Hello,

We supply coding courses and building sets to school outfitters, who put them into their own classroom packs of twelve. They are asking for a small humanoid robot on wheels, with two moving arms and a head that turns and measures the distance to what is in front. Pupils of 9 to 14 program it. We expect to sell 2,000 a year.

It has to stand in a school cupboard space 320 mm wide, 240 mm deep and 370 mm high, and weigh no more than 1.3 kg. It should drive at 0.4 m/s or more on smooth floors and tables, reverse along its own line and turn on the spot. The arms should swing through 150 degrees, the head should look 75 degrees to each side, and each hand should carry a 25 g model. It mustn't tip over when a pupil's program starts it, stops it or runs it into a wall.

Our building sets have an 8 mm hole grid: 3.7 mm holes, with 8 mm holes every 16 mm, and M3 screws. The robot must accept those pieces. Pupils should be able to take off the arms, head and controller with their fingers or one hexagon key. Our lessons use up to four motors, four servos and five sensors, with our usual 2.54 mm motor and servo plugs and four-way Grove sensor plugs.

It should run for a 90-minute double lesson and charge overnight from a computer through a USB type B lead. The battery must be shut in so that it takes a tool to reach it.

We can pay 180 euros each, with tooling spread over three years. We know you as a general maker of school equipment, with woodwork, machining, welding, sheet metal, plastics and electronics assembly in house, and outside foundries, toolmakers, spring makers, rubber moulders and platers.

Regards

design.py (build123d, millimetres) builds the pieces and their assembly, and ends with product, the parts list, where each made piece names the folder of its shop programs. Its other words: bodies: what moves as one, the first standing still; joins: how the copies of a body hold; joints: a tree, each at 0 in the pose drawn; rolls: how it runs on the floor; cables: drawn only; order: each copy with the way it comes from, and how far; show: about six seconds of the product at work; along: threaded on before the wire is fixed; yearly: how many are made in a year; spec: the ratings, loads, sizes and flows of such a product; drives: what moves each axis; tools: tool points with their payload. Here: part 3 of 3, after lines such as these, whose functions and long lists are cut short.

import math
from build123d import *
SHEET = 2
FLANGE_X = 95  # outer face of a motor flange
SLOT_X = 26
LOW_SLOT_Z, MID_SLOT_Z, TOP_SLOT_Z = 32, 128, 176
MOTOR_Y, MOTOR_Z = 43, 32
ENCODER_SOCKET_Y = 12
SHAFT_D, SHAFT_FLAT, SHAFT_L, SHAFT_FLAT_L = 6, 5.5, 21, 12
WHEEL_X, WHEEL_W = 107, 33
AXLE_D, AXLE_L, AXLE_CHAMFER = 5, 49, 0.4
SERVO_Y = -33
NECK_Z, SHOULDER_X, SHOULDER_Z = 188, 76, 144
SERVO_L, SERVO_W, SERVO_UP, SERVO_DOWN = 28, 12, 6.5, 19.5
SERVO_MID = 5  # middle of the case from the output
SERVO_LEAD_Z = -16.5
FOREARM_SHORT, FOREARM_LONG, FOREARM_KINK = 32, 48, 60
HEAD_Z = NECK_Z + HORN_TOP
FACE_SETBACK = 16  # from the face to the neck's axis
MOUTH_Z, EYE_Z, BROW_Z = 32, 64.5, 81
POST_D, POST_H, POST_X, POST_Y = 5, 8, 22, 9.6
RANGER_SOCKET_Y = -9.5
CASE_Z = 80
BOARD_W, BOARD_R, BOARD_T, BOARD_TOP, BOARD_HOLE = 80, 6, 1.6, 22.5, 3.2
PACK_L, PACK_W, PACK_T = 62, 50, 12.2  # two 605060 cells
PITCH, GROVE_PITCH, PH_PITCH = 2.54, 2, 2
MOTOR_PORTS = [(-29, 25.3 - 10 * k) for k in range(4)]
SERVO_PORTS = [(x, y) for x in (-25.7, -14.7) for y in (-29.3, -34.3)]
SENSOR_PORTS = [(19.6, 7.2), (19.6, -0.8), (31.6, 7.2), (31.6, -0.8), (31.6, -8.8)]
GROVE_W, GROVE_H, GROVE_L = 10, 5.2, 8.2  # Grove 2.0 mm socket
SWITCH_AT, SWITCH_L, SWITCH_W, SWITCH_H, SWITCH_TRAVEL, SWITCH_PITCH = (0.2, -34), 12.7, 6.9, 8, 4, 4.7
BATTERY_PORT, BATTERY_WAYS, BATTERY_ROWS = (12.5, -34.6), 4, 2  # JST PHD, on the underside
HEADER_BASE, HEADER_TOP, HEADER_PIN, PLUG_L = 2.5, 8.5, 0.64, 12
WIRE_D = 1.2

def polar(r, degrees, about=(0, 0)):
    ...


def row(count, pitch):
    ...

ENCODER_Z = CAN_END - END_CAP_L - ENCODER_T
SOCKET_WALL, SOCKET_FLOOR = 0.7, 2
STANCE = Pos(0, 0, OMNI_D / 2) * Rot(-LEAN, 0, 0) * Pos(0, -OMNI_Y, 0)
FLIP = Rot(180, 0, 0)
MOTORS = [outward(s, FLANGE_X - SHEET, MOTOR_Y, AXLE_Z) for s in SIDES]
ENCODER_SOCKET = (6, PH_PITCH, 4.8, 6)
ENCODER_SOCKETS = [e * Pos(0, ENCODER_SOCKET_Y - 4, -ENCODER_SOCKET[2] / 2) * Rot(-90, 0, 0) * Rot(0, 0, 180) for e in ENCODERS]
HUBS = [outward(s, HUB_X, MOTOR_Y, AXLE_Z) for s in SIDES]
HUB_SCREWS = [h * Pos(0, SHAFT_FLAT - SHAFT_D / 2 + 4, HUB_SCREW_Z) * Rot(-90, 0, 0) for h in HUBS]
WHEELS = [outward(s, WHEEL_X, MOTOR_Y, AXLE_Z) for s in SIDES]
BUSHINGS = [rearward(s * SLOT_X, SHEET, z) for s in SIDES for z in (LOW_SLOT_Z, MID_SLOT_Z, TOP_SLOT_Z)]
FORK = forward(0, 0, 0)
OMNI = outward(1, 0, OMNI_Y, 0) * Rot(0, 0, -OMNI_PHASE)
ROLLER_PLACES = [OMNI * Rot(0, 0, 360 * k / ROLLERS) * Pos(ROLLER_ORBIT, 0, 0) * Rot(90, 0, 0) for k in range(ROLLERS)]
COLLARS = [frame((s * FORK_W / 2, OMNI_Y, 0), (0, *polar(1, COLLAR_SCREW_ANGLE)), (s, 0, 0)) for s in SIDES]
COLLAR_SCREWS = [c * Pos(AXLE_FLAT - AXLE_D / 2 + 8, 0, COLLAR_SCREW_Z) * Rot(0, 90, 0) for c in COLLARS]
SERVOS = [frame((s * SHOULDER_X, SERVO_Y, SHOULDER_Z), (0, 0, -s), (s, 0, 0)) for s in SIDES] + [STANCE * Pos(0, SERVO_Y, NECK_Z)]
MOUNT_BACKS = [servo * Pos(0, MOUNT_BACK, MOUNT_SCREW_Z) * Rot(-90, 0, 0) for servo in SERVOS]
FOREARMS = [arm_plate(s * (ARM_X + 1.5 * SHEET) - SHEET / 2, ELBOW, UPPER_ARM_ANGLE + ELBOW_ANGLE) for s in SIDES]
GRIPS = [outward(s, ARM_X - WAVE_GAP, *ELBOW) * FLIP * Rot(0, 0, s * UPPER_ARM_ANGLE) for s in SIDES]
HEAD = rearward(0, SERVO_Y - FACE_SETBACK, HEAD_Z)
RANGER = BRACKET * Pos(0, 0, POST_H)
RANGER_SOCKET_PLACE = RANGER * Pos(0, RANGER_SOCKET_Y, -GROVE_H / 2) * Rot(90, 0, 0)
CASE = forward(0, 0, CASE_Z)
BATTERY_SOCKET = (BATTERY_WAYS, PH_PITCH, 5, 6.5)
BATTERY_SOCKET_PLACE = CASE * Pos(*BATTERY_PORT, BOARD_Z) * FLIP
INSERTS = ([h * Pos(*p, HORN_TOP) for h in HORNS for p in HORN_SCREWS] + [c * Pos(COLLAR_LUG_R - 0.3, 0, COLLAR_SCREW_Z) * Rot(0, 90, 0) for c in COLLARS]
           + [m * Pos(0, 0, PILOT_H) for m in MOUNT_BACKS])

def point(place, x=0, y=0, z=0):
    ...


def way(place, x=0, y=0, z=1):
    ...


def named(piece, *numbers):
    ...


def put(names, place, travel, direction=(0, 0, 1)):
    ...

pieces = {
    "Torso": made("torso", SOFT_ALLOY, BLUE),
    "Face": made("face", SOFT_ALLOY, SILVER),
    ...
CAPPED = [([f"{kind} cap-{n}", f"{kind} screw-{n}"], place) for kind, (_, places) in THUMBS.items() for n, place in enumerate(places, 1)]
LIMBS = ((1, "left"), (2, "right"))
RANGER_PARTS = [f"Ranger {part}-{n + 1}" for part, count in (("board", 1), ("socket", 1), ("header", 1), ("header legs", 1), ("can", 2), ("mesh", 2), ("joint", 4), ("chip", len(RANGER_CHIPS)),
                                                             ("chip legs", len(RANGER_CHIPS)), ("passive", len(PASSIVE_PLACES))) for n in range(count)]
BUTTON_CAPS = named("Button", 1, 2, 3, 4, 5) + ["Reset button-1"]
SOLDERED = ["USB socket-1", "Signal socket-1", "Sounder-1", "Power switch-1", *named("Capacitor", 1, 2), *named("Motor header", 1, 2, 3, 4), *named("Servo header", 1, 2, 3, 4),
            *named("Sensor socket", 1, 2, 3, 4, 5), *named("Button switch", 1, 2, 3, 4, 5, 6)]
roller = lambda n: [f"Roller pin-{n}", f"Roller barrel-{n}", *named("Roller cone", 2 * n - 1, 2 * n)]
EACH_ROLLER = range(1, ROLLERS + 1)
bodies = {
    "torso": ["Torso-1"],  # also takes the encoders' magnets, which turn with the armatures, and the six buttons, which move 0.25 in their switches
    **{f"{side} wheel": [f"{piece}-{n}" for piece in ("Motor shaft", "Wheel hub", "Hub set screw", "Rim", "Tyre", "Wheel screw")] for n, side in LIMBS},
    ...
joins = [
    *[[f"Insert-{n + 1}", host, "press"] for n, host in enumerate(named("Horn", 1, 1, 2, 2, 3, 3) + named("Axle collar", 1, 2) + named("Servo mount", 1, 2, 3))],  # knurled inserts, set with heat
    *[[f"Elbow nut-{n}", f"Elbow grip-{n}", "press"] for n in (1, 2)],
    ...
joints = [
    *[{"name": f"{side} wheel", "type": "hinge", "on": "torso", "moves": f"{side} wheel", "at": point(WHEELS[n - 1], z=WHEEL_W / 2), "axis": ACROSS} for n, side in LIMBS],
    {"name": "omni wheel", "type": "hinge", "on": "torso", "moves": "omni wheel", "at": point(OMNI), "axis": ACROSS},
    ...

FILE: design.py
# The bridges coast while their inputs are low, as at a reset; they don't limit the current of a shorted motor, so the program ramps its stops.
drives = [
    *[{"joint": f"{side} wheel", "by": [f"Gear motor-{n}", f"Motor shaft-{n}"], "rated": 0.2, "peak": 0.45, "speed": 960} for n, side in LIMBS],
    *[{"joint": joint, "by": [f"Servo case-{n}", f"Servo output-{n}"], "rated": 0.08, "peak": 0.2, "speed": 500} for n, joint in enumerate(("left shoulder", "right shoulder", "neck"), 1)],
]


def fit_thumbs(*numbers, aside=None):
    steps = []
    for names, place in [CAPPED[n - 1] for n in numbers]:
        steps.append({"put": names, "path": [way(place, z=10.2), way(place, aside, 0, 25)]} if aside else put(names, place, 18))
    return steps


order = [{"put": ["Torso-1"]}, put(named("Slot bushing", 1, 2, 3, 4, 5, 6), BUSHINGS[0], 8)]
for n, side in LIMBS:
    motor = [f"{piece}-{n}" for piece in ("Gear motor", "Motor shaft", "Motor end cap", "Encoder board", "Encoder magnet", "Hall sensors", "Encoder socket")]
    order += [
        {"put": motor, "path": [way(MOTORS[n - 1], z=-SHAFT_L - 3), way(STANCE, 0, 60, 0)]},
        put(named("Motor screw", 3 * n - 2, 3 * n - 1, 3 * n), MOTORS[n - 1], 25),
        put(f"Wheel hub-{n}", HUBS[n - 1], 20),
        put(f"Hub set screw-{n}", HUB_SCREWS[n - 1], 10),
        {"group": f"{side} wheel", "steps": [{"put": [f"Rim-{n}"]}, put(f"Tyre-{n}", WHEELS[n - 1], WHEEL_W + 5)]},
        put(f"@{side} wheel", WHEELS[n - 1], 30),
        put(f"Wheel screw-{n}", WHEELS[n - 1], 25),
    ]
order += [put("Fork-1", FORK, 20), *fit_thumbs(11, 12)]
order += [put("Skid-1", FORK * FLIP, 30), put(named("Skid screw", 1, 2), FORK * FLIP, 12), put(named("Lock nut", 5, 6), FORK, 12)]
rollers_in = []
for n, place in zip(EACH_ROLLER, ROLLER_PLACES):
    pin, barrel, cone_a, cone_b = roller(n)
    rollers_in += [{"group": f"roller {n}", "steps": [{"put": [pin]}, put(barrel, place, 22), put(cone_a, place, 10), put(cone_b, place * FLIP, 10)]}, put(f"@roller {n}", OMNI, 25)]
order += [
    {"group": "omni wheel", "steps": [{"put": ["Omni hub half-2"]}, *rollers_in, put("Omni hub half-1", OMNI, 20), put(named("Omni screw", 1, 2), OMNI, 18)]},
    put("@omni wheel", FORK, 50),
    put("Omni axle-1", COLLARS[0], AXLE_L + 5),
]
for n, side in LIMBS:
    order += [
        {"group": f"{side} collar", "steps": [{"put": [f"Axle collar-{n}"]}, put(f"Insert-{6 + n}", INSERTS[5 + n], 8)]},
        put(f"@{side} collar", COLLARS[n - 1], 15),
        put(f"Collar set screw-{n}", COLLAR_SCREWS[n - 1], 12),
    ]
for n, servo in enumerate(SERVOS, 1):
    order += [
        {"group": f"servo {n}", "steps": [
            {"put": [f"Servo mount-{n}"]},
            put(f"Insert-{8 + n}", MOUNT_BACKS[n - 1], 8),
            put([f"Servo case-{n}", f"Servo output-{n}"], servo, 25),
            put(named("Servo screw", 2 * n - 1, 2 * n), servo, 20),
            {"group": f"horn {n}", "steps": [{"put": [f"Horn-{n}"]}, put(named("Insert", 2 * n - 1, 2 * n), servo, 8)]},
            put(f"@horn {n}", servo, 10),
            put(f"Spline screw-{n}", servo, 15),
        ]},
        put(f"@servo {n}", CASE, 20),
        *fit_thumbs(12 + n),
    ]
for n, side in LIMBS:
    order += [
        put(f"Upper arm-{n}", SERVOS[n - 1], 15),
        *fit_thumbs(2 * n - 1, 2 * n),
        {"group": f"{side} grip", "steps": [{"put": [f"Elbow grip-{n}"]}, put(f"Elbow nut-{n}", GRIPS[n - 1], 8), put(f"Wave washer-{n}", GRIPS[n - 1] * FLIP, 10)]},
        put(f"@{side} grip", GRIPS[n - 1], 10),
        put(f"Forearm-{n}", SERVOS[n - 1], 15),
        put(f"Keyed washer-{n}", SERVOS[n - 1], 8),
        *fit_thumbs(15 + n),
    ]
order += [
    put("Face-1", SERVOS[2], 20),
    *fit_thumbs(5, 6),
    {"group": "eyes", "steps": [{"put": ["Sensor bracket-1"]}, put(RANGER_PARTS, RANGER, 20), put(named("Ranger screw", 1, 2, 3, 4), RANGER, 12)]},
    put("@eyes", HEAD, 40),
    *fit_thumbs(7, 8),
    put(named("Lock nut", 1, 2), HEAD, 12),
    {"group": "controller", "steps": [
        {"put": ["Controller base-1"]},
        {"group": "board", "steps": [
            {"put": ["Main board-1"]},
            put(SOLDERED + BUTTON_CAPS + ["Power switch lever-1", *named("Capacitor top", 1, 2)], CASE, 10),
            put("Battery socket-1", BATTERY_SOCKET_PLACE, 10),
        ]},
        put("@board", CASE, 25),
        put("Controller lid-1", CASE, 25),
        put(named("Case screw", 1, 2, 3, 4), CASE * FLIP, 32),
        put(named("Battery pad", 1, 2), CASE * FLIP, 20),
        put("Battery-1", CASE * FLIP, 20),
        put("Battery plug-1", CASE * FLIP, 22),
        put("Battery cover-1", CASE * FLIP, 10),
        put(named("Cover screw", 1, 2), CASE * FLIP, 12),
    ]},
    put("@controller", CASE, 30),
    *fit_thumbs(9, aside=6),
    *fit_thumbs(10, aside=-6),
    put(named("Lock nut", 3, 4), CASE * FLIP, 12),
    put(["Sensor plug-1", *named("Motor plug", 1, 2), *named("Servo plug", 1, 2, 3)], CASE, 15),
    *[put(f"Encoder plug-{n}", ENCODER_SOCKETS[n - 1], 10) for n in (1, 2)],
    put("Ranger plug-1", RANGER_SOCKET_PLACE, GROVE_L - 1),
]


def lead(colours, stations, d=WIRE_D):
    """Wires side by side. A station: body, point and heading in the torso's frame, and the step from one wire to the next."""
    return [{"d": d, "finish": f"{colour} pvc", "through": [[body, point(STANCE, *(Vector(at) + Vector(step) * k)), way(STANCE, *Vector(heading).normalized())] for body, at, heading, step in stations]}
            for colour, k in zip(colours, row(len(colours), 1))]


def port(at, height):
    return at[0], -BOARD_TOP - height, CASE_Z + at[1]


RIBBON = (WIRE_D + 0.1, 0, 0)
FRONT, REAR, RISE, FALL = (0, -1, 0), (0, 1, 0), (0, 0, 1), (0, 0, -1)
PLUG_TOP = HEADER_BASE + PLUG_L
LOWER_LAYER, UPPER_LAYER = MID_SLOT_Z - 1.5, MID_SLOT_Z + 0.5  # two ribbons lie above each other in a middle slot


def motor_lead(side, slot_x, over_case, at):
    """From the encoder up the back, through the middle slot of its side and over the controller to its header."""
    x = side * (FLANGE_X - SHEET + ENCODER_Z - ENCODER_SOCKET[2] / 2)
    top = MOTOR_Z + ENCODER_SOCKET_Y - 4 + SOCKET_FLOOR + ENCODER_SOCKET[3]
    return lead(("red", "black", "yellow", "green", "blue", "white"), [
        ("torso", (x, MOTOR_Y, top), RISE, (0, -side * PH_PITCH, 0)),
        ("torso", (side * 35, 31, 76), (-side * 0.4, -0.5, 1), (1.05, -side * 1.05, 0)),
        ("torso", (slot_x, 15, 113), (-side * 0.1, -0.2, 1), RIBBON),
        ("torso", (slot_x, 2, LOWER_LAYER), FRONT, RIBBON),
        *over_case,
        ("torso", port(at, PLUG_TOP), REAR, (PITCH, 0, 0)),
    ])


LEFT_OVER_CASE = [("torso", (2, -23, LOWER_LAYER), (-1, -0.75, 0), (0.8, -1.05, 0)), ("torso", (-19, -39, 123), (-0.5, -1, -0.6), (1.2, -0.6, 0)), ("torso", (-27, -47, 111), (-0.3, 0, -1), RIBBON)]
RIGHT_OVER_CASE = [("torso", (-SLOT_X - 3, -32, MID_SLOT_Z + 2), FRONT, RIBBON), ("torso", (MOTOR_PORTS[1][0], -54, 110), FALL, RIBBON)]
SERVO_EXIT_Y = SERVO_Y + SERVO_MID + SERVO_L / 2
BEHIND = 8  # the leads hang so far behind the front face


def servo_lead(start, slot_x, low_x, at, reach):
    """From the servo back through a middle slot, down the back, forward under the controller and up to its header."""
    end, slant = port(at, PLUG_TOP), Vector(1.3 * (low_x - slot_x), 0, LOW_SLOT_Z - MID_SLOT_Z + 16).normalized()
    return lead(("orange", "red", "brown"), [
        *start,
        ("torso", (slot_x, -9, MID_SLOT_Z + 9), FALL, RIBBON),
        ("torso", (slot_x, 1, MID_SLOT_Z), REAR, RIBBON),
        ("torso", (slot_x, BEHIND, MID_SLOT_Z - 8), FALL, RIBBON),
        ("torso", ((slot_x + low_x) / 2, BEHIND - 2, CASE_Z), slant, Vector(-slant.Z, 0, slant.X) * RIBBON[0]),
        ("torso", (low_x, BEHIND, LOW_SLOT_Z + 8), FALL, RIBBON),
        ("torso", (low_x, 1, LOW_SLOT_Z), FRONT, RIBBON),
        ("torso", (low_x, 8 - reach, LOW_SLOT_Z), FRONT, RIBBON),
        ("torso", ((low_x + at[0]) / 2, -reach, (LOW_SLOT_Z + end[2]) / 2), ((at[0] - low_x) / 15, 0, 1), RIBBON),
        ("torso", end, REAR, (PITCH, 0, 0)),
    ])


def from_shoulder(side):
    x, upright = side * (SHOULDER_X + SERVO_LEAD_Z), (0, 0, -side * RIBBON[0])
    return [("torso", (x, SERVO_EXIT_Y, SHOULDER_Z), REAR, upright), ("torso", (x - side * 6, SERVO_EXIT_Y + 6, SHOULDER_Z), (-side, 0, 0), upright),
            ("torso", (side * (SLOT_X + 16), -9, SHOULDER_Z + 1), (-side, 0, 0), upright)]


FROM_NECK = [("torso", (0, SERVO_EXIT_Y, NECK_Z + SERVO_LEAD_Z), REAR, RIBBON), ("torso", (0, SERVO_EXIT_Y + 6, NECK_Z + SERVO_LEAD_Z - 6), FALL, RIBBON)]
RANGER_LEAD = [
    ("head", (0, SERVO_Y - FACE_SETBACK + SHEET + POST_H - GROVE_H / 2, HEAD_Z + EYE_Z + RANGER_SOCKET_Y - SOCKET_FLOOR - GROVE_L), FALL, (GROVE_PITCH, 0, 0)),
    ("head", (0, SERVO_Y, HEAD_Z + MOUTH_Z - 2), (0, 0.6, -1), RIBBON),
    ("torso", (8, -11, HEAD_Z + 3), (0.5, 0.3, -1), RIBBON),
    ("torso", (SLOT_X - 1, -9, TOP_SLOT_Z + 9), (0.2, 0, -1), RIBBON),
    ("torso", (SLOT_X, 1, TOP_SLOT_Z), REAR, RIBBON),
    ("torso", (SLOT_X + 1, BEHIND + 1, TOP_SLOT_Z - 9), FALL, RIBBON),
    ("torso", (SLOT_X - 2, BEHIND + 1, UPPER_LAYER + 9), FALL, RIBBON),
    ("torso", (SLOT_X - 3, 1, UPPER_LAYER), FRONT, RIBBON),
    ("torso", (SENSOR_PORTS[0][0], -27, UPPER_LAYER), FRONT, (1, 0, -1.4)),  # half a turn over the controller: the Grove lead joins pin 1 (yellow) to pin 1
    ("torso", (SENSOR_PORTS[0][0] - 2, -39, MID_SLOT_Z - 14), FALL, (-1, 1.4, 0)),
    ("torso", (SENSOR_PORTS[0][0], -41, CASE_Z + SENSOR_PORTS[0][1] + 8), FALL, (-RIBBON[0], 0, 0)),
    ("torso", port(SENSOR_PORTS[0], SOCKET_FLOOR + GROVE_L), REAR, (-GROVE_PITCH, 0, 0)),
]
BATTERY_EXIT_X, BATTERY_WIRE_D = -14, 1.4


def battery_lead(colours, layer):
    """One row of the plug. The lead runs along the bay beside the pack, and is long enough to plug in from outside."""
    depth, at = 6 + layer * 0.8, (BATTERY_PORT[0], BATTERY_PORT[1] + layer * PH_PITCH / 2)
    return lead(colours, [
        ("torso", (BATTERY_EXIT_X, -depth, CASE_Z - PACK_W / 2), FALL, (1.5, 0, 0)),
        ("torso", (BATTERY_EXIT_X + 9, -depth, CASE_Z + BATTERY_PORT[1]), (1, 0, 0), (0, 0, 1.5)),
        ("torso", port(at, -BOARD_T - SOCKET_FLOOR - BATTERY_SOCKET[3]), FRONT, (-PH_PITCH, 0, 0)),
    ], BATTERY_WIRE_D)


# Rails: battery 7.4 V (6 to 8.4), 6 A, through a transistor that the slide switch turns on and a 7 A resettable fuse; servo rail 5 V, 3 A, from a step-down converter;
# logic 5 V, 0.2 A, from a low-dropout regulator or from USB, each behind a diode; port rail 5 V, 0.1 A, from the logic rail through a resettable fuse.
# Left and right gear motor: H-bridges 1 and 2 (from 4.5 V; limited to 0.26 A, or 2 A when freed), with their currents and encoders on inputs, by which the board holds the robot to 0.6 m/s; six wires each to motor headers 1 and 2.
# Right shoulder, neck and left shoulder servo: pulse outputs 1 to 3 through 220 ohm, and the servo rail (1 A each); three wires each to servo headers 1 to 3.
# Ultrasonic ranger: sensor port 1 on the port rail; four wires. The lid's three-pin socket is a spare signal port on that rail.
# Battery: three wires each for plus and minus, one each for its thermistor and middle tap, to the socket in its bay; a balancing charger on the board fills it from USB, at 0.2 A up to 8.4 V.
# While it charges, the board shuts down all but its USB link; while the board is programmed, it stops charging.
# USB: a TVS array beside the socket clamps both data lines and the computer's 5 V.
# There are no brakes and no stop button: the slide switch cuts all drives. Every plug is keyed.
# The leads are drawn wire by wire, and lie loose in the bushings of the torso's slots; sleeves, ties and spare length are left out
cables = [
    *motor_lead(1, SLOT_X - 4, LEFT_OVER_CASE, MOTOR_PORTS[0]),
    *motor_lead(-1, -SLOT_X, RIGHT_OVER_CASE, MOTOR_PORTS[1]),
    *servo_lead(from_shoulder(-1), -SLOT_X - 7, -SLOT_X - 7, SERVO_PORTS[0], 49),
    *servo_lead(FROM_NECK, -SLOT_X + 7, -SLOT_X, SERVO_PORTS[1], 44),
    *servo_lead(from_shoulder(1), SLOT_X + 7, -SLOT_X + 7, SERVO_PORTS[2], 46),
    *lead(("black", "red", "white", "yellow"), RANGER_LEAD),
    *battery_lead(("black", "black", "red", "red"), -1),
    *battery_lead(("blue", "black", "white", "red"), 1),
]

product = {
    "name": "Wheeled humanoid classroom robot",
    "yearly": 2000,
    "pieces": pieces,
    "bodies": bodies,
    "joins": joins,
    "joints": joints,
    "drives": drives,
    "tools": [{"on": f"Forearm-{n}", "at": point(FOREARMS[n - 1], *polar(FOREARM_LONG, -FOREARM_KINK, (FOREARM_SHORT, 0)), SHEET / 2), "payload_kg": 0.025} for n in (1, 2)],
    "rolls": {"along": [0, -1, 0], "wheels": [["left wheel", "Tyre-1"], ["right wheel", "Tyre-2"], ["omni wheel", *[part for n in EACH_ROLLER for part in roller(n)[1:]]]]},
    "cables": cables,
    "order": order,
    "show": [
        {"move": {"power": SWITCH_TRAVEL}, "seconds": 0.4},
        {"move": {"roll": 160, "left shoulder": -35, "right shoulder": 50}, "seconds": 1.4},
        {"move": {"neck": 70, "left shoulder": 110, "right shoulder": 0}, "seconds": 1},
        {"move": {"neck": -70, "left shoulder": 0, "right shoulder": 110}, "seconds": 1.2},
        {"move": {"neck": 0, "left shoulder": 90, "right shoulder": 90}, "seconds": 0.8},
        {"move": {"roll": 0, "left shoulder": 0, "right shoulder": 0}, "seconds": 1.4},
    ],
    "spec": {
        "grams": 1150,
        "size": [280, None, 330],
        "volts": 7.4,
        "loads": [{"joint": drive["joint"], "newton_metres": drive["peak"]} for drive in drives],
    },
}
